A driver whose car has stopped on the road must warn the traffic behind, by day and by night. A car maker wants a folding warning triangle to put in the boot of its new cars, 300,000 a year. One person must be able to set it up by hand in the dark, without tools or loose parts, stand it on an uneven road 30 to 100 m behind the car, and fold it away again. It touches only the road and a pocket in the boot, which sets the folded size. UN Regulation No. 27 sets its visibility and stability.

The maker is a mid-sized supplier of car accessories. It cuts, presses and bends sheet, tube and wire, moulds and joins plastics, machines, paints and assembles. It buys castings, extrusions, films, textiles, fasteners, springs, plating and tooling.

| Need | Target or limit |
|---|---|
| Side, to the sharp corners | 450 to 550 mm |
| Open centre, side | 70 mm or more |
| Red reflecting strip | 25 to 50 mm wide, rims 5 mm at most |
| Fluorescent area | 315 cm² or more |
| Light returned head-on | 8,000 mcd/lx or more |
| Wind from front or back | 180 Pa for 3 minutes without tipping or sliding, on rough or smooth road |
| Push of 2 N at the apex | moves it 50 mm at most |
| Lower edge above the road | 50 to 300 mm |
| Temperature | -40 to +60 °C |
| Reflector | stays dry inside under 50 mm of water |
| Folded size | 500 x 120 x 40 mm at most |
| Mass | 1.1 kg at most |
| Hand force to open or fold any part | 30 N at most |
| Factory cost | €4.50 at most |

# The design

## Design decisions

**1. The wind sets the stance.** Three sides of about 254 cm² and a stand of about 80 cm² make 0.084 m². With a drag factor of 1.2, the wind pushes with 180 × 1.2 × 0.084 = 18 N. It acts about 0.203 m above the road, which makes 3.7 N m. At the mass limit the weight is 10.8 N, so the feet must stand 3.7 / 10.8 = 0.34 m out, in front and behind.

**2. Four legs, nearly as long as the pack.** Legs hinged at the middle of a 450 mm stand could be only 225 mm long. They would need 3.7 / (9.81 × 0.225) = 1.7 kg. So I hinge a leg in front and one behind at each end of the stand. The feet reach about 0.37 m.

**3. A side of 480 mm.** A larger triangle catches more wind, and one of 450 mm has no tolerance left. The red lens is 30 mm wide between 2 mm rims, with 26 mm of prisms. Inside it runs a 38 mm fluorescent band: (179.5 + 113.7) × 38 = 111 cm² a side, or 334 cm² in all. The open centre could shrink much further, but a wider band only adds wind load.

**4. Cube corners with dry air behind them.** Each reflector is a red acrylic lens with a 2 mm skin and three-sided prisms on its back, drawn at 5 mm pitch; the production insert has 2 mm. Total reflection needs air behind the prisms. A rim and a ring round the locating hole are therefore welded to the tray, and the tips stand 0.6 mm above its floor, or 0.3 mm once the weld ridge has melted. Each tray is moulded in one with its band in fluorescent ABS, because ABS welds to acrylic.

**5. A pinwheel, for the price.** Each lens has one round end, which covers a corner, and one slanted end, which meets the next side. All three are then alike and need one tool. Letting the front side cover two corners would need different lenses.

**6. Pivots in the inner corners of the strip.** They stand 21.5 mm inside the strip's centre line. A folded arm then lays its band over the base's lens and its lens over the base's band. With pivots on the centre line, the bands would fold across the stand. Both arms would then have to clear the stand's 28 mm depth, on much taller bosses, and the pack would be deeper. The left arm folds in front of the base and the right arm behind.

**7. A leaning right pivot.** The right arm starts behind the base, but its round end must cover the apex from the front. A square hinge would leave it bent for as long as the triangle stands. I lean its rivet 3.4°, and over 343 mm the arm rises 343 × sin 3.4° = 20 mm, onto the left arm's tip. There a barbed blade, 6.4 mm high, snaps between two sprung jaws. The closed triangle is rigid in its plane and needs no locks at the pivots.

**8. Friction meant to hold an arm anywhere.** An arm of about 0.11 kg, with its centre 0.17 m out, makes 0.18 N m. Two disc springs squeeze each pivot with 250 N. On the left boss, the smaller one, the arm slides at 3.4 mm mean radius, and a friction of 0.3 gives 250 × 0.3 × 3.4 = 0.26 N m; the rivet's own drag adds a little. A shoulder on the rivet sets the springs' height, so the setting press does not. But if the stack is 0.3 mm short, by tolerance or creep, the force falls to 150 N and the boss's friction to 0.15 N m, less than the arm needs. The hold is therefore not shown yet: the stack needs a closer tolerance, or the left boss a larger face.

**9. Legs that pass each other and drop.** Each face of the stand holds two legs in two channels. A 10 mm crank lifts one of them past the other. The axles lean 10° outward, so the feet sink about 69 mm below the knees as the legs open, and lift the triangle. The cranked leg is longer and opens to 97°, the straight one to 93°, which brings the feet level. Sprung nibs keep folded legs in.

The legs are 6 mm steel wire. With 20 N pressed on top, each foot carries (20 + 10.6) / 4 = 7.6 N at 0.38 m, or 2.9 N m. That is 137 MPa in 6 mm wire. In 5 mm wire it would be 237 MPa, just above the 235 MPa yield.

**10. Caps that close the sockets and hold the legs.** A cap under each end block keeps the axles in. It is welded only along its middle, so each side can spring. A lip on each side clicks behind the open leg.

**11. A steel plate behind the base.** Without it the product weighs 0.73 kg and resists 0.73 × 9.81 × 0.37 = 2.6 N m, and the wind wins. A flat of 325 x 35 x 4 mm adds 0.35 kg. The total of 1.08 kg resists 3.9 N m. A flat 45 mm wide would resist 4.3 N m, but it weighs 0.10 kg more and would take the product to 1.18 kg, over the limit. That leaves 3.9 against 3.7 N m, and I do not know the drag factor that closely. The margin must still grow before release: axles leaning 8° would lower the triangle by 14 mm and leave 3.9 against 3.4 N m. The legs then need new opening angles, and the caps new ramps and lips, as these are shaped for the legs' present slope.

## How each piece is made

- **Base:** injection moulded in ABS, with the tool opening front to back and a side core under each end block. This asks for even walls, draft and windows under the catches. The leaning sockets are drilled afterwards, as the side core cannot draw them.
- **Arms and caps:** injection moulded in two-plate tools; the arms have windows in place of slides.
- **Lenses:** injection moulded against a polished face and a prism insert; the prisms draw straight.
- **Legs:** wire bent on a CNC former, all bends at 6 mm centre-line radius, then dip painted thinly for the axle's fit.
- **Plate:** pierced and cropped from flat bar of its own width, with only the hole slugs and bar ends as scrap, then zinc plated.
- **Rivets:** cold headed in C10C steel, with a shoulder and a hollow tail, zinc plated.
- **Bought:** two packs of two disc springs, two M5 washers and two 3.7 x 8 x 0.5 mm tail washers.

## From loose pieces to a folded pack

1. Put the base's five pegs through the plate and hot stake them.
2. Weld a lens into each of the three trays.
3. Push the four axles up into their sockets, lay the legs in their channels, and weld on the caps.
4. Rivet the left arm in front: rivet, washer, springs, tail washer, then roll the tail.
5. Rivet the right arm behind, in its folded place.
6. Erect it once, check catch, stance and reflection, and fold it.

## Check against the brief

| Target | Verdict |
|---|---|
| Side | met, 480 mm |
| Open centre | met, 230 mm |
| Strip and rims | met, 26 mm of prisms with 4 mm on either side |
| Fluorescent area | met, over 330 cm² after the rivet heads |
| Returned light | to be tested |
| Wind | missed on a smooth road. Tipping is not shown to be held: 3.9 against 3.7 N m is too close for a guessed drag factor, so the axles' lean must change as in decision 11. At a friction of 0.6 it slides from 0.6 × 10.6 / (0.084 × 1.2) = 63 Pa. No foot cures that within the mass limit: 18 / 10.8 asks for a friction of 1.7, and at 0.6 it takes 18 / (0.6 × 9.81) = 3.1 kg. On a rough road the wire ends must bite; to be tested |
| 2 N at the apex | to be tested; estimate 23 mm |
| Lower edge | met, about 78 mm: 89 mm unloaded, less the sag of wire and sockets |
| Temperature, water | to be tested |
| Folded size | met, 455 x 106 x 32 mm |
| Mass | met, 1.08 kg |
| Hand force | to be tested; estimate 12 to 20 N at the apex, under 10 N at a leg |
| Setting up in the dark, on an uneven road | no tools or loose parts; handling and stance to be tested |
| Cost | not costed; one lens shape, two leg shapes, bands moulded with the trays and a plate with little scrap serve it |

Besides the left pivot's hold (decision 8), three weak spots remain:

- The lips hold an open leg with an estimated 0.3 to 0.5 N m, which is only about 1 N at the foot. The triangle's weight already uses 0.2 N m. Higher lips or stiffer cap sides must raise that hold before release.
- The plastic leg stops begin to yield at an estimated 7 to 9 N at the foot, so a leg must not be forced. A hand in the dark can easily push harder, so the seats in the end blocks need a longer bearing or a steel insert first.
- The cap welds are pried each time a leg passes its lip. First samples need cycling.

The smooth road also holds up the release: would you allow about 3 kg, or ask for the full wind on a rough road only? At 3.1 kg the weight would press each leg shut with 0.18 × 3.1 / 1.08 = 0.5 N m, so the lips would have to hold more, and the 2.0 kg of added steel would still need a place in the pack. The model has none of these changes yet: its axles lean 10°, and it lacks the added steel, stronger lips, stronger leg stops and a surer hold at the left pivot.

design.py (build123d, millimetres) builds the pieces and their assembly, and ends with product, the parts list, where each made piece names the folder of its shop programs. Its other words: bodies: what moves as one, the first standing still; joins: how the copies of a body hold; joints: a tree, each at 0 in the pose drawn; flexible: thin and springy; stops: copies that meet at the end of a range; followers: pushed along until they touch; order: each copy with the way it comes from, and how far; show: about six seconds of the product at work; set: formed after fitting; limbs: a latch, tab or flap that bends as part of its piece; yearly: how many are made in a year; spec: the ratings, loads, sizes and flows of such a product; turn: leaves its place by turning. Part 1 of 2:

FILE: design.py
from math import asin, atan2, cos, degrees, radians, sin, sqrt, tan

from build123d import *


# Each arm lies along X: round end at +X, inner edge at +Y, face toward +Z, the floor of its tray on Z = 0.
ROOT3 = sqrt(3)
WALL, DRAFT, RIB_DRAFT = 2, 1, 0.6
SIDE = 480  # to the theoretical sharp corners
LENS_W, RIM, CORNER_R = 30, 2, 7
ARM_W = LENS_W + 2 * RIM
RING_X = (SIDE - ARM_W * ROOT3) / 2  # centre of a round end
BAND_Y = 55  # inner edge of the fluorescent band
END_GAP, MITRE_GAP = 0.4, 0.8
TRAY_H = 3.3
BAND_Z = TRAY_H - WALL  # underside of a side arm's band

LENS_H, LENS_PLAY, LENS_SHORT = 4.5, 0.15, 0.55  # more play at the slanted end, for the scatter of its length
LENS_RIM, RING_D = 1.6, 9.4  # the weld lands behind a lens
DIRECTOR = 0.3  # a ridge on each land melts flat in the weld; the lens is drawn standing on it
RING_BORE, PEG_H = 6, 3
PRISM, PRISM_LAND, PRISM_ROWS = 5, 0.15, 6  # pitch of the cube corners, 2 mm on a production insert

PIVOT_Y = 21.5
PIVOT_X = RING_X - PIVOT_Y * ROOT3
RIVET_D, RIVET_HEAD, RIVET_HEAD_H, RIVET_HOLE = 5, 8.5, 1.2, 5.2
TAIL_D, TAIL_BORE, CURL_D, CURL_H = 3.5, 2.3, 5.4, 0.6  # a rivet's hollow tail is rolled over a washer on its shoulder
WASHER, TAIL_WASHER = (5.3, 10, 1), (3.7, 8, 0.5)  # ISO 7089 M5 and M3.5: bore, outside, thickness
# Two disc springs, rim to rim, squeeze each pivot with 250 N, and with 150 to 310 N if its stack is 0.3 off
SPRING_D, SPRING_T, SPRING_FREE, SPRING_SET = 15, 0.5, 1, 0.7
STACK = WASHER[2] + 2 * SPRING_SET
HEAD_Z = LENS_H + 0.3 + WALL  # under the rivets' heads: the left band clears the base's lens
LUG_R, BOSS_D, HUB_L = 5, 8.4, TRAY_H + WALL
TIE_W, TIE_ANGLE, BRACE_L = 15, 52, 24  # a solid tie and a brace spread each pivot's load along the tray
PAD_L, PAD_W, GUSSET_L, GUSSET_ANGLES = 26, 14, 7, (150, 185)
RIGHT_HUB_D, SEAT_Z = 12.2, -7  # the right hub turns on a boss behind the base
ROCK = 3.4  # its rivet leans, so the arm rises from behind the base onto the left arm's tip unstrained
SWING_OUT, LIFT, DUCK = 6, 1.1, 2.4  # it swings past its place, and bends off its socket and behind the left arm
SHORT_GRIP, LONG_GRIP = HEAD_Z + WALL + STACK, HEAD_Z - SEAT_Z + HUB_L + STACK

# A steel flat behind the base: with it the weight resists 3.9 N m; a wind of 180 Pa makes 3.7
PLATE_L, PLATE_W, PLATE_T, PLATE_Y = 325, 35, 4, 5
STAKES, STAKE_PITCH, STAKE_D, STAKE_HEAD, STAKE_HEAD_H = 5, 70, 4, 8.5, 1.3  # hot-staked pegs hold it
STAKE_HOLE, STAKE_SLIP = 4.2, 0.6  # the outer holes are slots, each so much longer, as the base grows more than the steel

# Press stud at the apex: a barbed blade behind the right arm, and two sprung jaws under a funnel in the left arm's lap
STUD_L, STUD_W, STUD_H, NECK_W, NECK_H, BARB_L, BARB_H = 9, 4.2, 6.4, 2.4, 3.6, 4.4, 1.3
JAW_L, JAW_T, JAW_W, THROAT, FUNNEL = 14, 1.8, 3.6, 2.7, 3  # they hold about 12 N
JAW_Y = STUD_W / 2 + 0.2  # the inner face of a jaw
TONGUE_X, TONGUE_L, TONGUE_W, TONGUE_T, SLIT = -107.5, 10.5, 5.2, 1.2, 1.1
CATCH_X, CATCH_L, CATCH_Y, CATCH_H, CATCH_T = 116, 20, 26, 4.2, 1.6
PIP_H, FORK_T = 1.2, 1.6  # the catch's roof slides in between a lug and the tongue, whose pip clicks into it
DOT_X, DOT_Y, DOT_D = 158, 26.5, 0.9  # a pin mark near the corners of the bands

# The stand hangs under the base arm, and is the same after half a turn about Y.
END_X, END_R, DEPTH = 225, 8, 14
BLOCK_X, BLOCK_Y, SEAM_Y, GUARD_X, GUARD_Y = 210.5, -19.5, -36.6, -212.5, -12
BLOCK_L, BLOCK_R, BLOCK_LEAN = 25, 4, 15
RIB_XS, RIB_Z = (190, 202), -12  # ribs from each block up the base's back carry the wind's moment, and stop the right arm
HEEL, HOOD_L = (-202, -6), 8  # the left arm's round end is held against the wind between a pad and a hood
GROOVES, GROOVE_X, FIN, FIN_PITCH = 3, 219, 1.5, 4.3
LEDGE_Y = BLOCK_Y - GROOVES * FIN_PITCH  # top of the block's bottom plate
CAP_X, CAP_Y, CAP_T, CAP_RIM, CAP_NOTCH = 178.5, -37.6, 2.6, 1.5, 7
SPINE = 3.2  # the cap is welded along the block's spine, and springs on either side of it
SPINE_WELD_X, SPINE_WELD_L, HEEL_WELD_X, HEEL_WELD_L = 191.5, 16, 218, 9.5
TRAP_W, TRAP_H, RIDGE_W, RIDGE_H = 2.4, 0.2, 1.4, 0.6  # each weld's flash trap, and the energy director in it
# Each side of the cap rises to a lip, which holds an open leg with 0.3 to 0.5 N m; the weight tries to close it with 0.2
LIP, LIP_ANGLE, WING_FALL = 0.75, 12, (2, 6)  # so far into the leg's way, so far before its seat, on a ramp that falls along and across
WIRE, BEND_R, WIRE_CHAMFER = 6, 6, 0.2
BORE, SOCKET_WALL, KNEE_R, END_PLAY, SEAT_RISE = WIRE + 0.2, 3.4, 5.6, 0.1, 0.2
SLOT_R, SLOT_DEPTH, SLOT_BEHIND = 30, 12, 20  # the slot is swept about the axle, from so far behind the folded leg
AXLE_X, AXLE_Z, LEG_Y, LEG_Z = 207.5, 4.1, -34.5, 8.5  # the axles stand deep in the block, 10 from their seats
AXLE_LEAN = 10  # they lean outward, so the feet drop as the legs open
CRANK, CRANK_X, CRANK_ANGLE = 10, 25, 38
CRANKED_RUN, STRAIGHT_RUN, FOOT, FOOT_ANGLE = 375, 348, 13, 18
CRANKED_OPEN, STRAIGHT_OPEN = 97, 93  # with these all four feet stand level
SHELF_Y, SHELF_T, WEB_X = LEG_Y + CRANK / 2, 1.4, 154
SOLE_Y = CAP_Y - WALL / 2
SHELF_NOTCH_X, SHELF_NOTCH_L, SOLE_NOTCH_L = 171, 14, 25
POSTS, POST_X, POST_L = 3, 116, 9
NIBS, NIB_W, FINGER, FINGER_Z = {1: 0.85, -1: 0.7}, 4, 8, 1.2  # catches for the folded legs, above and below the shelf

LEAN = radians(AXLE_LEAN)
SOCKET_Y = -ARM_W / 2 - 1  # the sockets reach nearly up to the tray
AXLE_L = (SOCKET_Y + 0.4 - LEG_Y) / cos(LEAN)
BORE_L, SOCKET_X = AXLE_L + 0.15, AXLE_X + AXLE_L * sin(LEAN)
KNEE = Pos(AXLE_X, LEG_Y, AXLE_Z)
AXLE = KNEE * Rot(0, 0, -AXLE_LEAN) * Rot(-90, 0, 0)  # Z is the front right leg's axle
BLOCK = Pos(BLOCK_X, LEG_Y, LEG_Z) * Rot(0, 0, -BLOCK_LEAN) * Rot(-90, 0, 0)  # Z is the block's edge
KINK = degrees(atan2(LEG_Z - AXLE_Z, CRANK_X * cos(LEAN)))  # between a leg's root and its run
TURNED = Rot(0, 180, 0)

LEFT_PIVOT = Pos(-PIVOT_X, PIVOT_Y, HEAD_Z)  # under each rivet's head
RIGHT_PIVOT = Pos(PIVOT_X, PIVOT_Y, (HEAD_Z + SEAT_Z) / 2) * Rot(ROCK, 0, 0) * Pos(0, 0, (HEAD_Z - SEAT_Z) / 2)
RIGHT_SEAT = RIGHT_PIVOT * Pos(0, 0, SEAT_Z - HEAD_Z)
LEFT = LEFT_PIVOT * Rot(0, 0, -120) * Pos(-PIVOT_X, -PIVOT_Y, -TRAY_H)
RIGHT = RIGHT_SEAT * Rot(0, 0, 120) * Pos(PIVOT_X, -PIVOT_Y, -TRAY_H)
STUD = Pos(RING_X, 0, -WALL) * Rot(0, 0, -60) * TURNED  # on the right arm's back
LANDING = LEFT.inverse() * RIGHT * STUD  # the same place on the left arm
NECK = (LANDING * Pos(0, 0, NECK_H)).position
SOCKET, THROAT_Z = Pos(NECK.X, NECK.Y), NECK.Z + 0.4
LEFT_FOLD = 60 - degrees(asin((BOSS_D / 2 - 0.1 - MITRE_GAP) / (PIVOT_X * ROOT3)))  # its band meets the right rivet's boss
FOLDED_LEFT = LEFT_PIVOT * Rot(0, 0, -LEFT_FOLD) * LEFT_PIVOT.inverse() * LEFT
LUG_Z = CATCH_H - CATCH_T - LEFT.position.Z - 0.1  # just under the catch's roof
FOLD_Y = RIGHT_SEAT.position.Y + PIVOT_Y - ARM_W / 2  # the inner edge of the folded right arm's tray
PIP = Pos(TONGUE_X - TONGUE_L + 1.7, ARM_W / 2 + TONGUE_W, BAND_Z - PIP_H)  # its point
UPWARD, DOWNWARD, RIGHTWARD = (Align.CENTER, Align.MIN), (Align.CENTER, Align.MAX), (Align.MIN, Align.CENTER)
ON_BASE = (Align.CENTER, Align.CENTER, Align.MIN)


def strip(inset=0, lap=False, short=0):
    """An arm's outline: round where it covers a corner, slanted at the other end, or with a lap there."""
    half, end = ARM_W / 2 - inset, ARM_W / 2 + END_GAP + inset + short
    with BuildSketch() as outline:
        Polygon((-RING_X + (2 * end - half) / ROOT3, -half), (RING_X + half * ROOT3, -half),
                (RING_X + half / ROOT3, half), (-RING_X + (2 * end + half) / ROOT3, half), align=None)
        fillet(outline.vertices().sort_by(Axis.X)[-1], half)
        fillet(outline.vertices().group_by(Axis.Y)[-1].sort_by(Axis.X)[-1], CORNER_R - inset)
        if lap:
            mirror(about=Plane.YZ)
        elif not inset:
            fillet(outline.vertices().sort_by(Axis.X)[0], 1)
    return outline.sketch


def band():
    """The fluorescent band, mitred at both ends."""
    corners = [(RING_X - y * ROOT3 - 2 * MITRE_GAP, y) for y in (ARM_W / 2, BAND_Y)]
    return Face(Wire.make_polygon([*corners, *((-x, y) for x, y in corners[::-1])]))


def recess():
    """The room for a lens in its tray."""
    with BuildPart() as room:
        with BuildSketch():
            add(strip(RIM - LENS_PLAY))
        extrude(amount=TRAY_H, taper=-DRAFT)
    return room.part


def peg():
    """Locates a lens by its ring."""
    return Pos(RING_X, 0) * Solid.make_cone(RING_BORE / 2 - 0.1, RING_BORE / 2 - 0.7, PEG_H)


def peg_core():
    """Hollows the peg from behind."""
    return Pos(RING_X, 0, -WALL) * Solid.make_cone(1.3, 1, PEG_H + 0.2)


def dot(x, z):
    """A pin mark in a band."""
    return Pos(x, DOT_Y, z) * Sphere(DOT_D / 2)


def make_lens():
    back, row, land = LENS_H - WALL, PRISM * ROOT3 / 2, Plane.XY.offset(DIRECTOR)
    with BuildPart() as prism:  # a cube corner, point down
        side = PRISM - PRISM_LAND * ROOT3
        with BuildSketch(Plane.XY.offset(back + 0.05)):
            RegularPolygon(side / ROOT3, 3, rotation=90)
        loft([prism.pending_faces[0], Vertex(0, 0, back + 0.05 - side / sqrt(6))], ruled=True)
    with BuildSketch() as field:  # where a prism's centre may lie
        add(strip(RIM + LENS_RIM + row / 3, short=LENS_SHORT))
        with Locations((RING_X, 0)):
            Circle(RING_D / 2 + PRISM / ROOT3, mode=Mode.SUBTRACT)
    count, field = round((RING_X + LENS_W / 2) / PRISM * 2), field.face()
    cells = [Pos(i * PRISM / 2, (j - PRISM_ROWS / 2 + (1 + (i + j) % 2) / 3) * row) * Rot(0, 0, 180 * (i + j))
             for j in range(PRISM_ROWS) for i in range(-count, count)]
    with BuildPart() as lens:
        with BuildSketch(land):
            add(strip(RIM, short=LENS_SHORT))
        extrude(amount=LENS_H - DIRECTOR, taper=DRAFT)
        fillet(lens.edges().group_by(Axis.Z)[-1], 0.8)
        with BuildSketch(land):  # the rim and the ring are welded to the tray, and keep the prisms dry
            add(strip(RIM + LENS_RIM, short=LENS_SHORT))
        extrude(amount=back - DIRECTOR, taper=DRAFT, mode=Mode.SUBTRACT)
        with Locations((RING_X, 0, DIRECTOR)):
            Cylinder(RING_D / 2, back - DIRECTOR, align=ON_BASE)
        with BuildSketch():  # energy directors
            add(strip(RIM + LENS_RIM / 2 - DIRECTOR, short=LENS_SHORT))
            add(strip(RIM + LENS_RIM / 2 + DIRECTOR, short=LENS_SHORT), mode=Mode.SUBTRACT)
            with Locations((RING_X, 0)):
                Circle((RING_D + RING_BORE) / 4 + DIRECTOR)
                Circle((RING_D + RING_BORE) / 4 - DIRECTOR, mode=Mode.SUBTRACT)
        extrude(amount=DIRECTOR)
        chamfer(lens.edges().group_by(Axis.Z)[0], 0.2)
        with Locations((RING_X, 0, LENS_H)):
            CounterSinkHole(RING_BORE / 2, RING_BORE / 2 + 1, counter_sink_angle=100)
        add([cell * prism.part for cell in cells if field.is_inside(cell.position)], clean=False)
    return lens.part


def side_arm(end, lap, hub_d):
    """Tray, band and pivot lug; end is 1 for a lug at the round end, -1 for one at the slanted end."""
    x, under = end * PIVOT_X, Plane.XY.offset(BAND_Z)
    with BuildPart() as arm:
        with BuildSketch(under):
            add(strip(lap=lap))
        extrude(amount=WALL - HUB_L, taper=DRAFT)
        with BuildSketch(under):
            add([strip(), band()])
            with Locations((x, PIVOT_Y)):
                Circle(max(LUG_R, hub_d / 2))
            Polygon((x, PIVOT_Y - LUG_R), (x + end * 7, PIVOT_Y - LUG_R), (x + end * LUG_R * ROOT3 / 2, PIVOT_Y + LUG_R / 2), align=None)
        extrude(amount=WALL)
        with Locations((x, PIVOT_Y, -WALL)):  # a hub behind the lug, tied to the tray
            Cone(hub_d / 2 - 0.1, hub_d / 2, HUB_L - WALL, align=ON_BASE)
        with BuildSketch(under), Locations((x, PIVOT_Y)):
            Trapezoid(TIE_W, LUG_R, TIE_ANGLE, align=DOWNWARD)
        extrude(amount=WALL - HUB_L, taper=DRAFT)
        with BuildSketch(under):  # the brace
            with BuildLine():
                Line((x, PIVOT_Y + hub_d / 2 - 1.2), (x - end * BRACE_L, ARM_W / 2 - 1))
            trace(line_width=1.6)
        extrude(amount=WALL - HUB_L, taper=DRAFT)
        add(recess(), mode=Mode.SUBTRACT)
        with Locations((x, PIVOT_Y)):
            Hole(RIVET_HOLE / 2)
    return arm.part


def lap_pocket():
    """Hollows the left arm's lap."""
    with BuildPart() as pocket:  # it lies under the right arm's round end
        with BuildSketch():
            add(strip(RIM, lap=True))
            add(strip(), mode=Mode.SUBTRACT)
        extrude(amount=BAND_Z)
    return pocket.part


def funnel():
    """Leads the stud into its socket from 3 mm aside."""
    with BuildPart() as hollow:
        for z, flare in ((THROAT_Z, 0), (LANDING.position.Z + 1, FUNNEL * 1.3)):
            with BuildSketch(Plane(SOCKET).offset(z)):
                RectangleRounded(STUD_L - STUD_W + THROAT + 2 * flare, THROAT + 2 * flare, 0.3 + flare)
        loft()
    return hollow.part


def socket_room():
    """The slot for the stud, the slits round the jaws, and the room under their lips."""
    x, y, back = STUD_L / 2 + 0.2, JAW_Y, Plane(SOCKET).offset(-WALL)
    with BuildPart() as room:
        with BuildSketch(back):
            Polygon((-x, 0), (x, 0), (x, y - SLIT - 0.2), (JAW_L, y - SLIT - 0.2), (JAW_L, y), (JAW_W / 2, y), (JAW_W / 2, THROAT / 2 + 0.05),
                    (-JAW_W / 2, THROAT / 2 + 0.05), (-JAW_W / 2, y + JAW_T), (JAW_L, y + JAW_T), (JAW_L, y + JAW_T + SLIT + 0.1),
                    (-JAW_W / 2 - SLIT, y + JAW_T + SLIT + 0.1), (-JAW_W / 2 - SLIT, y), (-x, y), align=None)
            mirror(about=Plane.XZ)
        extrude(amount=WALL + LANDING.position.Z + 0.5, taper=RIB_DRAFT)
        with BuildSketch(Plane(SOCKET * Rot(90, 90, 0))):
            Polygon((0, -WALL), (y - 0.02, -WALL), (y - 0.06, THROAT_Z - BARB_H - 0.4), (THROAT / 2 - 0.1, THROAT_Z - 0.25), (0, THROAT_Z - 0.25), align=None)
            mirror(about=Plane.YZ)
        extrude(amount=JAW_W / 2 + 0.3, both=True)
    return room.part


def tongue_window(depth):
    """The opening past the tongue's tip, through which the mould forms the lug under it."""
    with BuildPart() as window:
        with BuildSketch(Plane((TONGUE_X - TONGUE_L, ARM_W / 2, TRAY_H))):
            Polygon((0, 0), (0, TONGUE_W + 2 * SLIT), (-2.5, TONGUE_W + 2 * SLIT), (-6.5, 0), align=None)
        extrude(amount=-depth)
    return window.part


def make_left_arm():
    with BuildPart() as pad:  # the right arm rests on it
        with BuildSketch():
            with Locations(SOCKET * Pos(JAW_L / 2 - FUNNEL, 0)):
                RectangleRounded(JAW_L + STUD_L + WALL, STUD_W + 2 * (JAW_T + SLIT + WALL), FUNNEL)
            add(strip(0.5, short=-1), mode=Mode.SUBTRACT)
        extrude(amount=LANDING.position.Z + 1, taper=DRAFT)
        split(bisect_by=Plane(LANDING).offset(0.05))
    with BuildPart() as arm:
        add([side_arm(1, True, BOSS_D), peg()])
        add([lap_pocket(), peg_core(), dot(-DOT_X, TRAY_H), tongue_window(WALL)], mode=Mode.SUBTRACT)
        add(pad.part)
        add([funnel(), socket_room()], mode=Mode.SUBTRACT)
        root = Plane((TONGUE_X, ARM_W / 2, TRAY_H))
        with BuildSketch(root):  # the tongue that clicks when the arm is folded
            Rectangle(TONGUE_L, TONGUE_W + 2 * SLIT, align=(Align.MAX, Align.MIN))
        extrude(amount=TONGUE_T - WALL, mode=Mode.SUBTRACT)
        with BuildSketch(root), Locations((0, 0), (0, TONGUE_W + SLIT)):
            Rectangle(TONGUE_L, SLIT, align=(Align.MAX, Align.MIN))
        extrude(amount=-WALL, mode=Mode.SUBTRACT)
        with Locations(PIP):
            Cone(0.2, 1, PIP_H, align=ON_BASE)
        with BuildSketch(Plane((TONGUE_X - TONGUE_L, ARM_W / 2, LUG_Z))):  # the lug
            Polygon((-0.1, -0.5), (-0.1, TONGUE_W + 1.5), (-2.7, TONGUE_W + 1.5), (-6.4, 0), (-6.4, -0.5), align=None)
        lug = extrude(amount=-FORK_T)
        chamfer(lug.edges().group_by(Axis.Z)[-1].sort_by(Axis.Y)[-1], 0.9)
    return arm.part


def barb_windows():
    """The openings beside the stud's neck, inside the lens's ring, through which the mould forms its barbs."""
    top = NECK_H + BARB_H
    with BuildPart() as windows:
        with BuildSketch(Plane(STUD).offset(-WALL - 0.01)):
            Rectangle(BARB_L + 0.15, 2 * JAW_Y + 0.15)
        extrude(amount=WALL + top + 0.3, taper=RIB_DRAFT)
        with BuildSketch(Plane(STUD * Rot(90, 90, 0))):  # the barbs' backs slope, so that a pull frees them
            Polygon((0, -WALL - 1), (NECK_W / 2 - 0.07, -WALL - 1), (NECK_W / 2, NECK_H), (STUD_W - NECK_W / 2, top + BARB_H), (0, top + BARB_H), align=None)
            mirror(about=Plane.YZ)
        extrude(amount=BARB_L, both=True, mode=Mode.SUBTRACT)
    return windows.part


def make_right_arm():
    with BuildPart() as blade:  # the stud goes on through the floor, and locates the lens by its ring
        with BuildSketch(Plane(STUD * TURNED).offset(WALL)):
            Rectangle(2 * RING_BORE, NECK_W - 0.4)
        extrude(amount=PEG_H, taper=DRAFT)
        add(peg(), mode=Mode.INTERSECT)
    with BuildPart() as arm:
        add([side_arm(-1, False, RIGHT_HUB_D), blade.part])
        for z, length, width in ((0, STUD_L + 0.1, STUD_W + 0.1), (NECK_H + BARB_H + 0.1, STUD_L, STUD_W), (STUD_H, STUD_L / 2, NECK_W - 0.2)):
            with BuildSketch(Plane(STUD).offset(z)):
                Rectangle(length, width)
        loft(ruled=True)
        add(barb_windows(), mode=Mode.SUBTRACT)
    return arm.part


def level(y):
    """A sketch plane across the stand: its normal is +Y, its own y is -Z."""
    return Plane((0, y, 0), (1, 0, 0), (0, 1, 0))


def end_plan(start, inset=0):
    """An end of the stand, seen from below."""
    x, z = END_X - inset, DEPTH - inset
    with BuildSketch() as plan:
        Polygon((start, -z), (x - 0.3, -z), (x, 0), (x - 0.3, z), (start, z), align=None)
        fillet(plan.vertices().group_by(Axis.X)[1], END_R - inset)
    return plan.sketch


def root_plane(angle):
    """Across the root of the front right leg, opened so far; its own x points down."""
    way = Plane(AXLE * Rot(0, 0, 180 + KINK + angle) * Rot(0, 90 + AXLE_LEAN, 0)).z_dir
    return Plane(KNEE.position, way.cross(way.cross(Vector(0, 1, 0))), way)


def roof_height(r):
    """Of the slot, along the axle and so far out from it: just over the leg's root."""
    return WIRE / 2 / cos(LEAN) - r * tan(LEAN) + END_PLAY


def sockets():
    """The four axles' bores."""
    with BuildPart() as bore:  # they are drilled, as a side core cannot draw at their lean
        with BuildSketch(Plane(AXLE * Rot(90, 0, 0))):
            Polygon((0, 0), (BORE / 2, 0), (BORE / 2, BORE_L), (0, BORE_L + 0.3 * BORE), align=None)
        revolve(axis=Axis(AXLE))
    return [end * side for end in (Pos(), TURNED) for side in (bore.part, bore.part.mirror(Plane.XY))]


def knee_room():
    """Relieves the mouth of the front right socket for the leg's knee."""
    with BuildPart() as room:
        with BuildSketch(Plane(AXLE * Rot(90, 0, 0))):
            Polygon((0, -SLOT_DEPTH), (KNEE_R + 2.8, -SLOT_DEPTH), (KNEE_R, roof_height(KNEE_R)), (WIRE / 2 - 0.3, BEND_R - 0.6), (0, BEND_R - 0.6), align=None)
        revolve(axis=Axis(AXLE))
    return room.part

def leg_room(angle):
    """The hollows, slot and seat that a side core forms for a front right leg that opens so far."""
    with BuildPart() as room:
        with BuildSketch(level(CAP_Y - 1)):  # inboard of the socket, in front of it and outboard
            with Locations((AXLE_X - BORE / 2, 0)):
                Rectangle(BLOCK_L, DEPTH - WALL + 0.1, align=Align.MAX)
            with Locations((AXLE_X + 1.5, -AXLE_Z)):
                Circle(BORE / 2 + SOCKET_WALL + 0.2, mode=Mode.SUBTRACT)
            with Locations((AXLE_X + 1.5, WALL - DEPTH - 0.1)):
                Rectangle(WIRE - 0.5, 1.6, align=UPWARD)
            with Locations((GROOVE_X - WALL - 0.8, -SPINE / 2)):  # the spine runs on through the heel, and carries its weld
                RectangleRounded(WALL + 0.4, LEG_Z - SPINE / 2, 0.5, align=DOWNWARD)
        extrude(amount=BLOCK_Y - WALL - CAP_Y + 1, taper=RIB_DRAFT)
        split(bisect_by=Plane(BLOCK * Pos(WALL - BLOCK_L, 0) * Rot(0, 90, 0)))
        with BuildSketch(Plane(AXLE * Rot(0, 0, 180 - SLOT_BEHIND) * Rot(90, 0, 0))):  # the slot
            Polygon((1, -SLOT_DEPTH), (SLOT_R, -SLOT_DEPTH), (SLOT_R, roof_height(SLOT_R)), (1, roof_height(1)), align=None)
        revolve(axis=Axis(AXLE), revolution_arc=SLOT_BEHIND + KINK + angle)
        with BuildSketch(root_plane(angle).offset(WIRE / 2)), Locations((WIRE / 2 - SEAT_RISE, 0)):  # the seat at its end stops the leg
            SlotCenterToCenter(WIRE, WIRE + 0.1)
        extrude(amount=DEPTH)
    return room.part


def block_half(angle):
    """The front half of the right end block, for a leg that opens so far."""
    with BuildPart() as block:
        with BuildSketch(Plane(BLOCK).offset(-12)) as body:
            Polygon((-BLOCK_L, LEG_Z), (11, LEG_Z), (10.7, 0), (3.2, LEG_Z - DEPTH), (0.3 - BLOCK_L, LEG_Z - DEPTH), align=None)
            fillet(body.vertices().group_by(Axis.Y)[0].sort_by(Axis.X)[0], BLOCK_R)
        extrude(amount=40)
        split(bisect_by=Plane((GROOVE_X, 0, 0), z_dir=(-1, 0, -tan(radians(RIB_DRAFT)))))
        with BuildSketch():  # the grooves leave a top plate, two fins and a thicker bottom plate
            with Locations(*[(BLOCK_X, BLOCK_Y - k * FIN_PITCH) for k in range(GROOVES)]):
                Rectangle(20, FIN, align=(Align.MIN, Align.MAX))
            with Locations((BLOCK_X, SEAM_Y - 1)):
                Rectangle(20, LEDGE_Y - SEAM_Y + 1, align=Align.MIN)
        extrude(amount=DEPTH, taper=RIB_DRAFT)
        with BuildSketch(), Locations((END_X, SEAM_Y - 5)):
            Rectangle(120, BLOCK_Y - SEAM_Y + 5, align=UPWARD)
        extrude(amount=DEPTH, taper=RIB_DRAFT, mode=Mode.INTERSECT)
        with BuildSketch(level(SEAM_Y)):
            add(end_plan(CAP_X))
        extrude(amount=-SEAM_Y, mode=Mode.INTERSECT)
        with BuildSketch(level(CAP_Y)):  # a step locates the cap
            add(end_plan(BLOCK_X, CAP_RIM + 0.1))
        extrude(amount=SEAM_Y - CAP_Y)
        with BuildSketch(), Locations((SOCKET_X, BLOCK_Y - 1)):  # round the socket's top
            Rectangle(BORE + 2 * SOCKET_WALL, SOCKET_Y - BLOCK_Y + 1, align=UPWARD)
        extrude(amount=DEPTH - WALL + 0.1, taper=RIB_DRAFT)
        add(leg_room(angle), mode=Mode.SUBTRACT)
        with BuildSketch():  # web to the tray and the channels
            Polygon((CAP_X - 6, SOLE_Y), (CAP_X - 0.3, SOLE_Y), (CAP_X - 0.3, CAP_Y), (AXLE_X - 15, CAP_Y), (AXLE_X - 15, BLOCK_Y - 1),
                    (AXLE_X - 2, BLOCK_Y - 1), (AXLE_X - 2, 1 - ARM_W / 2), (CAP_X + 3, 1 - ARM_W / 2), (CAP_X - 6, SHELF_Y + 2), align=None)
        extrude(amount=WALL / 2)
        with BuildSketch(level(CAP_Y)), Locations((CAP_X + 4, 0)):  # the spine
            Rectangle(AXLE_X - CAP_X - 4, SPINE, align=RIGHTWARD)
        extrude(amount=BLOCK_Y - 1 - CAP_Y, taper=-RIB_DRAFT)
        add(knee_room(), mode=Mode.SUBTRACT)
        split(bisect_by=Plane.XY)
    return block.part


def nib_sections(way):
    """A nib on the shelf, from its root outward: it stands in the way of the leg above (1) or below (-1)."""
    crest = (CRANK - WIRE) / 2 + NIBS[way]
    rows = ((0, SHELF_T / 2), (LEG_Z - 1.1, SHELF_T / 2 + 0.1), (LEG_Z + 2.1, crest), (LEG_Z + 2.6, crest), (DEPTH - 0.5, 0.4))
    return [Pos(-way * POST_X, SHELF_Y + way * out / 2, z) * Face.make_rect(NIB_W - z / 20, out) for z, out in rows]


def stand_half():
    """The front half of the stand: two end blocks, and a shelf and a sole that make two channels for the legs."""
    with BuildPart() as stand:
        add([block_half(CRANKED_OPEN), block_half(STRAIGHT_OPEN).mirror(Plane.YZ)])
        with BuildSketch():  # web of the lower channel, and posts up to the tray
            with Locations((0, SOLE_Y)):
                Rectangle(2 * WEB_X, SHELF_Y - SOLE_Y, align=UPWARD)
            with Locations((0, SHELF_Y)):
                with GridLocations(POST_X, 0, POSTS, 1):
                    Rectangle(POST_L + 2, 1 - ARM_W / 2 - SHELF_Y, align=UPWARD)
                with GridLocations(2 * POST_X, 0, 2, 1):  # windows, through which the mould forms the nibs
                    Rectangle(NIB_W + 1, 7, mode=Mode.SUBTRACT)
        extrude(amount=WALL / 2)
        with BuildSketch():
            with Locations((0, SHELF_Y)):
                Rectangle(2 * CAP_X - 8, SHELF_T)
            with Locations((0, SOLE_Y)):
                Rectangle(2 * CAP_X - 1, WALL)
            with Locations((0, LEG_Y + CRANK + WIRE / 2 + 0.1)), GridLocations(POST_X, 0, POSTS, 1):
                Rectangle(POST_L, SHELF_T, align=UPWARD)
        extrude(amount=DEPTH, taper=RIB_DRAFT)
        with BuildSketch(), Locations((0, SOLE_Y)):  # the folded legs lie on this rib
            Rectangle(FIN, LEG_Y + CRANK + WIRE / 2 + 1 - SOLE_Y, align=UPWARD)
        extrude(amount=LEG_Z - WIRE / 2, taper=DRAFT)
        for y, places, length in ((SOLE_Y, [STRAIGHT_RUN - AXLE_X + 3], SOLE_NOTCH_L),  # notches for the feet and the crank
                                  (SHELF_Y, [-SHELF_NOTCH_X, SHELF_NOTCH_X], SHELF_NOTCH_L)):
            with BuildSketch(Plane.XZ.offset(-y)), Locations(*[(x, DEPTH) for x in places]):
                Trapezoid(length, DEPTH - LEG_Z + 4, 95, align=DOWNWARD)
            extrude(amount=WALL, both=True, mode=Mode.SUBTRACT)
        with BuildSketch(Plane.XZ.offset(-SHELF_Y)), Locations((-POST_X, DEPTH), (POST_X, DEPTH)), GridLocations(FINGER + 1, 0, 2, 1):
            Trapezoid(1, DEPTH - FINGER_Z, 90 + RIB_DRAFT, align=DOWNWARD)  # slits that let the nibs spring
        extrude(amount=SHELF_T, both=True, mode=Mode.SUBTRACT)
        for way in (1, -1):
            loft(nib_sections(way), ruled=True)
    return stand.part


def guard(inset=0):
    """Shields the left arm's round end; inset by a wall, it is the hollow behind."""
    with BuildPart() as shield:
        with BuildSketch():
            Polygon((-END_X, BLOCK_Y - 0.5), (GUARD_X, BLOCK_Y - 0.5), (GUARD_X, BLOCK_Y + 0.8), (1.2 - END_X, GUARD_Y), (-END_X, GUARD_Y), align=None)
        extrude(amount=DEPTH, taper=RIB_DRAFT)
        with BuildSketch(level(SEAM_Y)):
            add(end_plan(CAP_X, inset), rotation=180)
        extrude(amount=-SEAM_Y, mode=Mode.INTERSECT)
    return shield.part


def catch():
    """The block on the base's band that the folded left arm clicks onto."""
    with BuildPart() as block:
        with BuildSketch(), Locations((CATCH_X, CATCH_Y)):
            Trapezoid(CATCH_L, CATCH_Y - ARM_W / 2 + 1, 60, 110, rotation=180, align=UPWARD)
        extrude(amount=CATCH_H, taper=DRAFT)
        chamfer(block.edges().group_by(Axis.Z)[-1].sort_by(Axis.Y)[-1], 0.6)
    return block.part


def underhangs():
    """The room under the catch's roof and under the left arm's hood, which the mould forms from behind."""
    with BuildPart() as room:
        with BuildSketch(Plane.XY.offset(-WALL)), Locations((CATCH_X + 1.2, CATCH_Y + 0.3)):
            Trapezoid(CATCH_L - 6, CATCH_Y - ARM_W / 2 - 1.5, 60, 110, rotation=180, align=UPWARD)
        extrude(amount=WALL + CATCH_H - CATCH_T, taper=DRAFT)
        with BuildSketch(Plane.XY.offset(-WALL)), Locations((-SOCKET_X, SOCKET_Y - 0.2)):
            Rectangle(HOOD_L + 0.6, RIM + 1.2, align=UPWARD)
        extrude(amount=WALL + HEAD_Z + 1, taper=RIB_DRAFT)
    return room.part


def left_arm_keepers():
    """A hood before the erected left arm's round end, a stop under it and a pad behind it."""
    with BuildPart() as keepers:
        with BuildSketch(Plane.YZ.offset(-SOCKET_X)), Locations((-ARM_W / 2, HEAD_Z + 0.2)):
            Polygon((-1.3, 0.6), (-0.5, 0), (1.2, 0), (RIM - 0.3, 0.5), (RIM - 0.4, 2.8), (-1.3, 2.8), align=None)
        extrude(amount=HOOD_L / 2, both=True)
        with BuildSketch(), Locations((HOOD_L / 2 + 0.4 - SOCKET_X, -ARM_W / 2)):
            Rectangle(WALL + 0.5, WALL + 1, align=(Align.MIN, Align.MAX))
        extrude(amount=HEAD_Z, taper=RIB_DRAFT)
        with Locations(HEEL):
            Cone(4, 1.5, HEAD_Z - HUB_L - 0.1, align=ON_BASE)
    return keepers.solids()


def back_ribs():
    """Behind the base: the right hub's boss with two stays, and two ribs at each end, whose tops stop the right arm."""
    back, swing = Plane.XY.offset(-WALL), radians(SWING_OUT)
    inner, outer = (RIGHT_SEAT.position.Y + (ARM_W / 2 + END_GAP - PIVOT_Y) / cos(swing) - (x + WALL / 2 - PIVOT_X) * tan(swing) for x in RIB_XS)
    with BuildPart() as ribs:
        with BuildSketch(back), Locations((PIVOT_X, RIGHT_SEAT.position.Y)):
            Circle(RIGHT_HUB_D / 2)
        extrude(amount=SEAT_Z + WALL - 1, taper=DRAFT)
        with BuildSketch(back):
            for x, top in ((RIB_XS[0], inner - 1), (RIB_XS[1], outer), (-RIB_XS[0], FOLD_Y), (-RIB_XS[1], outer)):
                with Locations((x, BLOCK_Y - 1)):
                    Rectangle(WALL, top - BLOCK_Y + 1, align=UPWARD)
            with BuildLine():
                Line((PIVOT_X - 2, PIVOT_Y - 3), (RIB_XS[0], BLOCK_Y))
                Line((PIVOT_X + 3, PIVOT_Y - 4), (RIB_XS[0], 4))
            trace(line_width=WALL)
        extrude(amount=RIB_Z + WALL, taper=0.5)
    return ribs.part


def weld_lines(width, height, taper):
    """Under the spine and the heel of each block: a flash trap, or the energy director in it, which melts and fills it."""
    with BuildPart() as lines:
        with BuildSketch(level(CAP_Y + TRAP_H)):
            with Locations((SPINE_WELD_X, 0)):
                Rectangle(SPINE_WELD_L, width)
            with Locations((HEEL_WELD_X, 0)):
                Rectangle(HEEL_WELD_L, width)
        extrude(amount=-height, taper=taper)
    return [lines.part, TURNED * lines.part]


def make_base(fitted=True):
    """As fitted; or as moulded: undrilled, with plain pegs for the plate and energy directors for the caps."""
    half = stand_half()
    with BuildPart() as base:
        with BuildSketch():  # floor and band, a lap under the left arm's round end, a pad for each boss and a strut to each block
            add([strip(lap=True), band()])
            with Locations((0, PIVOT_Y - 0.5)), GridLocations(2 * PIVOT_X - 8, 0, 2, 1):
                Ellipse(PAD_L / 2, PAD_W / 2)
            with Locations((0, BLOCK_Y - 1)), GridLocations(2 * (END_X - WALL) + FIN, 0, 2, 1):
                Rectangle(FIN, 1 - BLOCK_Y, align=UPWARD)
            with Locations((0, BLOCK_Y - 1)), GridLocations(sum(RIB_XS), 0, 2, 1):  # the floor reaches the blocks under the ribs
                Rectangle(RIB_XS[1] - RIB_XS[0] + 4 * WALL, -BLOCK_Y, align=UPWARD)
            with Locations((-RIB_XS[0] - WALL, 0)):  # and a wing for the rib that stops the folded right arm
                Rectangle(RIB_XS[0] + WALL - PIVOT_X, FOLD_Y, align=Align.MIN)
        extrude(amount=-WALL)
        with BuildSketch():
            add(strip())
        extrude(amount=TRAY_H, taper=DRAFT)
        add([half, half.mirror(Plane.XY).mirror(Plane.YZ), guard() - guard(WALL), catch()])
        add(recess(), mode=Mode.SUBTRACT)
        add(peg())
        add([underhangs(), peg_core(), dot(DOT_X, 0), dot(-DOT_X, 0)], mode=Mode.SUBTRACT)
        add([*left_arm_keepers(), back_ribs()])
        with BuildSketch(Plane(FOLDED_LEFT * PIP).offset(PIP_H)):  # the pip's groove, long enough for the scatter of the arm's length
            SlotCenterToCenter(2, 3.4)
        extrude(amount=-PIP_H, taper=50, mode=Mode.SUBTRACT)
        for x, height in ((-PIVOT_X, HEAD_Z - HUB_L), (PIVOT_X, HEAD_Z + 1)):  # a boss for each rivet; the tall one stops the folded left arm
            with BuildSketch(), Locations((x, PIVOT_Y)):
                Trapezoid(TIE_W, LUG_R, TIE_ANGLE, align=DOWNWARD)
            extrude(amount=min(height, TRAY_H), taper=DRAFT)
            with BuildSketch(), Locations((x, PIVOT_Y)):
                Circle(BOSS_D / 2)
            extrude(amount=height, taper=DRAFT)
        for angle in GUSSET_ANGLES:  # gussets on the tall boss
            with BuildSketch(Plane(Pos(PIVOT_X, PIVOT_Y) * Rot(0, 0, angle) * Rot(90, 0, 0))):
                Polygon((3, 0), (GUSSET_L, 0), (3, LENS_H), align=None)
            extrude(amount=0.6, both=True)
        with Locations(RIGHT_PIVOT):  # the boss's two faces are square to the leaning rivet
            Cylinder(BOSS_D, 2, align=ON_BASE, mode=Mode.SUBTRACT)
        with Locations(RIGHT_SEAT * TURNED):
            Cone(RIGHT_HUB_D / 2 + 0.4, RIGHT_HUB_D / 2 + 0.9, DEPTH / 2, align=ON_BASE, mode=Mode.SUBTRACT)
        with BuildSketch():  # the rivets' holes; the leaning one passes a slot
            with Locations((PIVOT_X, PIVOT_Y)):
                SlotCenterToCenter((HEAD_Z - SEAT_Z) * sin(radians(ROCK)), RIVET_HOLE, rotation=90)
            with Locations((-PIVOT_X, PIVOT_Y)):
                Circle(RIVET_HOLE / 2)
        extrude(amount=DEPTH, both=True, mode=Mode.SUBTRACT)
        with Locations(Pos(0, PLATE_Y, -WALL) * TURNED), GridLocations(STAKE_PITCH, 0, STAKES, 1):
            Cylinder(STAKE_D / 2, PLATE_T + STAKE_HEAD_H * (1 if fitted else (STAKE_HEAD / STAKE_D) ** 2), align=ON_BASE)
            if fitted:
                with Locations((0, 0, PLATE_T)):
                    Cylinder(STAKE_HEAD / 2, STAKE_HEAD_H, align=ON_BASE)
        if fitted:
            add(sockets(), mode=Mode.SUBTRACT)
        else:
            add(weld_lines(TRAP_W, TRAP_H, 0), mode=Mode.SUBTRACT)
            add(weld_lines(RIDGE_W, RIDGE_H, 45))
    return base.part


def plate_slots():
    """The middle and the extra length of each slot in the ballast plate."""
    return [(k * STAKE_PITCH, abs(k) * STAKE_SLIP) for k in range(-(STAKES // 2), STAKES // 2 + 1) if k]


def make_ballast_plate():
    with BuildPart() as plate:
        with BuildSketch():
            Rectangle(PLATE_L, PLATE_W)
            Circle(STAKE_HOLE / 2, mode=Mode.SUBTRACT)
            for x, slip in plate_slots():
                with Locations((x, 0)):
                    SlotCenterToCenter(slip, STAKE_HOLE, mode=Mode.SUBTRACT)
        extrude(amount=PLATE_T)
    return plate.part


def seat(angle, wall=0):
    """The bed in the cap for a front leg that is open so far, or the bulge round it."""
    with BuildPart() as bed:
        with BuildSketch(root_plane(angle)):
            Circle(WIRE / 2 + wall)
        extrude(amount=DEPTH)
    return bed.part


def under_leg(angle):
    """The room over the cap for a front leg that opens so far: a ramp, its lip and the seat."""
    lip = root_plane(angle - LIP_ANGLE)
    crest = lip.origin + lip.z_dir * (DEPTH - AXLE_Z) / lip.z_dir.Z + lip.x_dir * (WIRE / 2 - LIP)
    with BuildPart() as room:
        with BuildSketch(Plane(Pos(crest) * Rot(WING_FALL[1] - 90, WING_FALL[0], 0))), Locations((5, -1)):
            Rectangle(35, DEPTH - 1, align=(Align.MAX, Align.MIN))
        extrude(amount=3)
        split(bisect_by=Plane(root_plane(angle).origin, z_dir=root_plane(angle).y_dir), keep=Keep.BOTTOM)
        add(seat(angle, 0.05))
    return room.part


def both_sides(feature, *sizes):
    """A feature of the right end, for the cranked leg in front and for the straight one behind."""
    return [feature(CRANKED_OPEN, *sizes), feature(STRAIGHT_OPEN, *sizes).mirror(Plane.XY)]


def make_end_cap():
    plate = level(CAP_Y)
    with BuildPart() as bulges:
        add(both_sides(seat, WALL))
        with BuildSketch(plate.offset(-1)):
            add(end_plan(CAP_X, 0.05))
        extrude(amount=-2 * CAP_T, taper=DRAFT, mode=Mode.INTERSECT)
    with BuildPart() as cap:
        with BuildSketch(plate):
            add(end_plan(CAP_X))
        extrude(amount=-CAP_T)
        fillet(cap.faces().sort_by(Axis.Y)[0].edges().sort_by(Axis.X)[1:], 1.2)
        add(bulges.part)
        with BuildSketch(plate):  # the end's rim, parted in the middle so that each side can spring
            add(end_plan(BLOCK_X + 1))
            add(end_plan(AXLE_X, CAP_RIM), mode=Mode.SUBTRACT)
            Rectangle(SIDE, CAP_NOTCH, mode=Mode.SUBTRACT)
        extrude(amount=SEAM_Y - CAP_Y)
        add(both_sides(under_leg), mode=Mode.SUBTRACT)
        with BuildSketch(level(CAP_Y - CAP_T)), Locations((END_X, 0), (CAP_X - 1, 0)):  # a notch at each end
            Rectangle(2 * WALL, CAP_NOTCH)
        extrude(amount=CAP_T / 2, mode=Mode.SUBTRACT)
    return cap.part


def leg_points(cranked):
    """Corners of a leg's centre line, from the axle's tip to the foot; the knee is the origin. A cranked leg lies in front of it, a straight one behind."""
    z = (LEG_Z - AXLE_Z) * (1 if cranked else -1)
    crank = [Vector(-CRANK_X - CRANK / tan(radians(CRANK_ANGLE)), CRANK, z)] if cranked else []
    ankle = Vector(-CRANKED_RUN, CRANK, z) if cranked else Vector(-STRAIGHT_RUN, 0, z)
    return [Vector(0, AXLE_L).rotate(Axis.Z, -AXLE_LEAN), Vector(), Vector(-CRANK_X, 0, z), *crank, ankle, ankle + Vector(-FOOT, 0).rotate(Axis.Z, FOOT_ANGLE)]


def leg(cranked):
    with BuildPart() as wire:
        with BuildLine() as path:
            FilletPolyline(*leg_points(cranked), radius=BEND_R)
        with BuildSketch(path.line ^ 0):
            Circle(WIRE / 2)
        sweep()
        chamfer([face.edge() for face in wire.faces().filter_by(GeomType.PLANE)], WIRE_CHAMFER)
    return wire.part


def make_straight_leg():
    return leg(cranked=False)


def make_cranked_leg():
    return leg(cranked=True)


def rivet_section(grip, proud=0):
    """Half a shouldered semi-tubular rivet, as set; or before that, with its hollow tail standing proud."""
    r, head, tail, bore, end = RIVET_D / 2, RIVET_HEAD / 2, TAIL_D / 2, TAIL_BORE / 2, -grip - TAIL_WASHER[2]
    curl = [(bore, end - proud), (tail, end - proud)] if proud else [(bore, end - CURL_H), (CURL_D / 2, end - CURL_H), (CURL_D / 2, end), (tail, end)]
    with BuildSketch() as section:
        Polygon((0, RIVET_HEAD_H), (0, 0.6 - grip), (bore, 0.2 - grip), *curl, (tail, -grip), (r, -grip), (r, 0), (head, 0), (head, RIVET_HEAD_H), align=None)
        fillet(section.vertices().sort_by_distance((head, RIVET_HEAD_H))[0], 0.7)
        fillet(section.vertices().sort_by_distance((r, 0))[0], 0.2)
        if not proud:
            fillet(section.vertices().group_by(Axis.Y)[0], 0.4)
    return section.face()


def rivet(grip, proud=0):
    with BuildPart() as pin:
        with BuildSketch(Plane.XZ):
            add(rivet_section(grip, proud))
        revolve(axis=Axis.Z)
    return pin.part


def make_short_rivet():
    return rivet(SHORT_GRIP)


def make_long_rivet():
    return rivet(LONG_GRIP)


def make_disc_spring():
    """A pack of two, rim to rim. It is drawn at its free height, so it reaches into what it presses."""
    inner, outer = RIVET_HOLE / 2, SPRING_D / 2
    with BuildPart() as pack:
        with BuildSketch(Plane.XZ):
            Polygon((inner, SPRING_FREE), (inner, SPRING_FREE - SPRING_T), (outer - 0.2, 0), (outer, 0), (outer, SPRING_T), align=None)
            mirror(about=Plane.XZ)
        revolve(axis=Axis.Z)
    return pack.part


def washer(bore, outside, thickness):
    with BuildPart() as ring:
        Cylinder(outside / 2, thickness, align=ON_BASE)
        Hole(bore / 2)
    return ring.part


def make_washer():
    return washer(*WASHER)


def make_tail_washer():
    return washer(*TAIL_WASHER)


def hinge(name, place, start, end, **more):
    """A turn about the Z of a place."""
    return {"name": name, "at": place.position, "axis": Plane(place).z_dir, "range": [start, end], **more}

RESTS = [Vector(END_R - END_X, BLOCK_Y, -DEPTH), (RIGHT_PIVOT * Pos(0, -CURL_D / 2, -LONG_GRIP - TAIL_WASHER[2] - CURL_H)).position,
         (LEFT * Pos(-RING_X, 0, -WALL) * Rot(0, 0, 210) * Pos(ARM_W / 2, 0)).position]
FLOOR = (RESTS[1] - RESTS[0]).cross(RESTS[2] - RESTS[0])
POSE = Rot(0, 0, 90) * Pos(RESTS[0].X, 0) * Plane(RESTS[0], Vector(0, 1, 0).cross(FLOOR), FLOOR).location.inverse()
ALONG, UP, FRONT = Plane(POSE).x_dir, Plane(POSE).y_dir, Plane(POSE).z_dir
ENDS = [POSE, POSE * TURNED]  # right, left
BEHIND, FLIP = Pos(0, 0, -2 * AXLE_Z), Rot(180, 0, 0)
SHOULDERS = [POSE * LEFT_PIVOT * Pos(0, 0, -SHORT_GRIP), POSE * RIGHT_PIVOT * Pos(0, 0, -LONG_GRIP)]

# Each leg: its name, its copy, its end of the stand, and its side of that end.
LEGS = [("front right leg", "Cranked leg-1", 0, 1), ("rear left leg", "Cranked leg-2", 1, 1),
        ("rear right leg", "Straight leg-1", 0, -1), ("front left leg", "Straight leg-2", 1, -1)]
leg_joints, leg_stops, leg_limbs, leg_followers, leg_steps = [], [], [], [], []
for name, copy, end, side in LEGS:
    axle, opened = (ENDS[end] * AXLE, CRANKED_OPEN) if side > 0 else (ENDS[end] * BEHIND * AXLE * FLIP, STRAIGHT_OPEN)
    # The cap's lip holds an open leg in its seat, and a nib of the base holds a folded one.
    leg_joints.append(hinge(name, axle, 0, opened, type="hinge", on="base", moves=name, holds_by=[f"End cap-{end + 1}", copy], lifted=True))
    leg_stops += [{"joint": name, "at": angle, "between": [copy, "Base-1"]} for angle in (0, opened)]
    x, face = (2 * end - 1) * POST_X, side * (1 - 2 * end)
    low, high = sorted((face * FINGER_Z, face * (DEPTH + 1)))
    leg_limbs.append(hinge(name + " nib", POSE * Pos(x, SHELF_Y, face * FINGER_Z) * Rot(0, 90 * side * face, 0), 0, 4.6, of="Base-1",
                           box=[[x - FINGER / 2 - 0.5, SHELF_Y - 3.5, low], [x + FINGER / 2 + 0.5, SHELF_Y + 3.5, high]]))
    low, high = sorted((side * SPINE / 2, side * (DEPTH + 1)))
    leg_limbs.append(hinge(name + " detent", ENDS[end] * Pos(AXLE_X, CAP_Y - CAP_T / 2, side * SPINE / 2) * Rot(0, 90 * side, 0), 0, 3.8,
                           of=f"End cap-{end + 1}", box=[[CAP_X - 1, CAP_Y - 2 * CAP_T, low], [END_X + 1, SEAM_Y + 1, high]]))
    leg_followers += [{"joint": name + limb, "between": [name + limb, copy], "toward": -1} for limb in (" nib", " detent")]
    leg_steps.append({"put": [copy], "turn": {"at": axle.position, "axis": Plane(axle).z_dir, "angle": 70}, "from": -side * Plane(axle).z_dir, "travel": 30})

JAWS, jaw_limbs = {"outer jaw": -1, "inner jaw": 1}, []
for name, way in JAWS.items():
    low, high = sorted(SOCKET.position.Y + way * y for y in (JAW_Y - SLIT, JAW_Y + JAW_T + SLIT / 2))
    jaw_limbs.append(hinge(name, POSE * LEFT * SOCKET * Pos(JAW_L, way * (JAW_Y + JAW_T / 2)) * Rot(90 + 90 * way, 0, 0), 0, 3.8, of="Left arm-1",
                           box=[[SOCKET.position.X - JAW_W / 2 - SLIT / 2, low, -WALL - 1], [SOCKET.position.X + JAW_L - 0.1, high, 2 * TRAY_H]]))

if __name__ == "__main__":
    lens, cap, spring = make_lens(), make_end_cap(), make_disc_spring()
    straight, cranked = make_straight_leg(), make_cranked_leg()
    thrust_washer, tail_washer = make_washer(), make_tail_washer()
    assembly = Compound(children=[
        POSE * make_base(),  # Base-1
        POSE * Pos(0, PLATE_Y, -WALL - PLATE_T) * make_ballast_plate(),  # Ballast plate-1
        POSE * LEFT * make_left_arm(),  # Left arm-1
        POSE * RIGHT * make_right_arm(),  # Right arm-1
        *[POSE * arm * lens for arm in (Pos(), LEFT, RIGHT)],  # Lens
        POSE * LEFT_PIVOT * make_short_rivet(),  # Short rivet-1
        POSE * RIGHT_PIVOT * make_long_rivet(),  # Long rivet-1
        *[shoulder * Pos(0, 0, 2 * SPRING_SET) * thrust_washer for shoulder in SHOULDERS],  # Washer
        *[shoulder * Pos(0, 0, SPRING_SET) * spring for shoulder in SHOULDERS],  # Disc spring
        *[shoulder * FLIP * tail_washer for shoulder in SHOULDERS],  # Tail washer
        *[end * KNEE * cranked for end in ENDS],  # Cranked leg
        *[end * BEHIND * KNEE * straight for end in ENDS],  # Straight leg
        *[end * cap for end in ENDS],  # End cap
    ])


def riveting(rivet_copy, n):
    """The rivet goes in from the front, and is its own pilot for the washers and springs; then its tail is rolled over."""
    back = -Plane(SHOULDERS[n - 1]).z_dir
    stack = [f"Washer-{n}", f"Disc spring-{n}", f"Tail washer-{n}"]
    return [{"put": [rivet_copy], "from": -back, "travel": 30}, *[{"put": [copy], "from": back, "travel": 20} for copy in stack]]


product = {
    "name": "Folding warning triangle",
    "yearly": 300000,
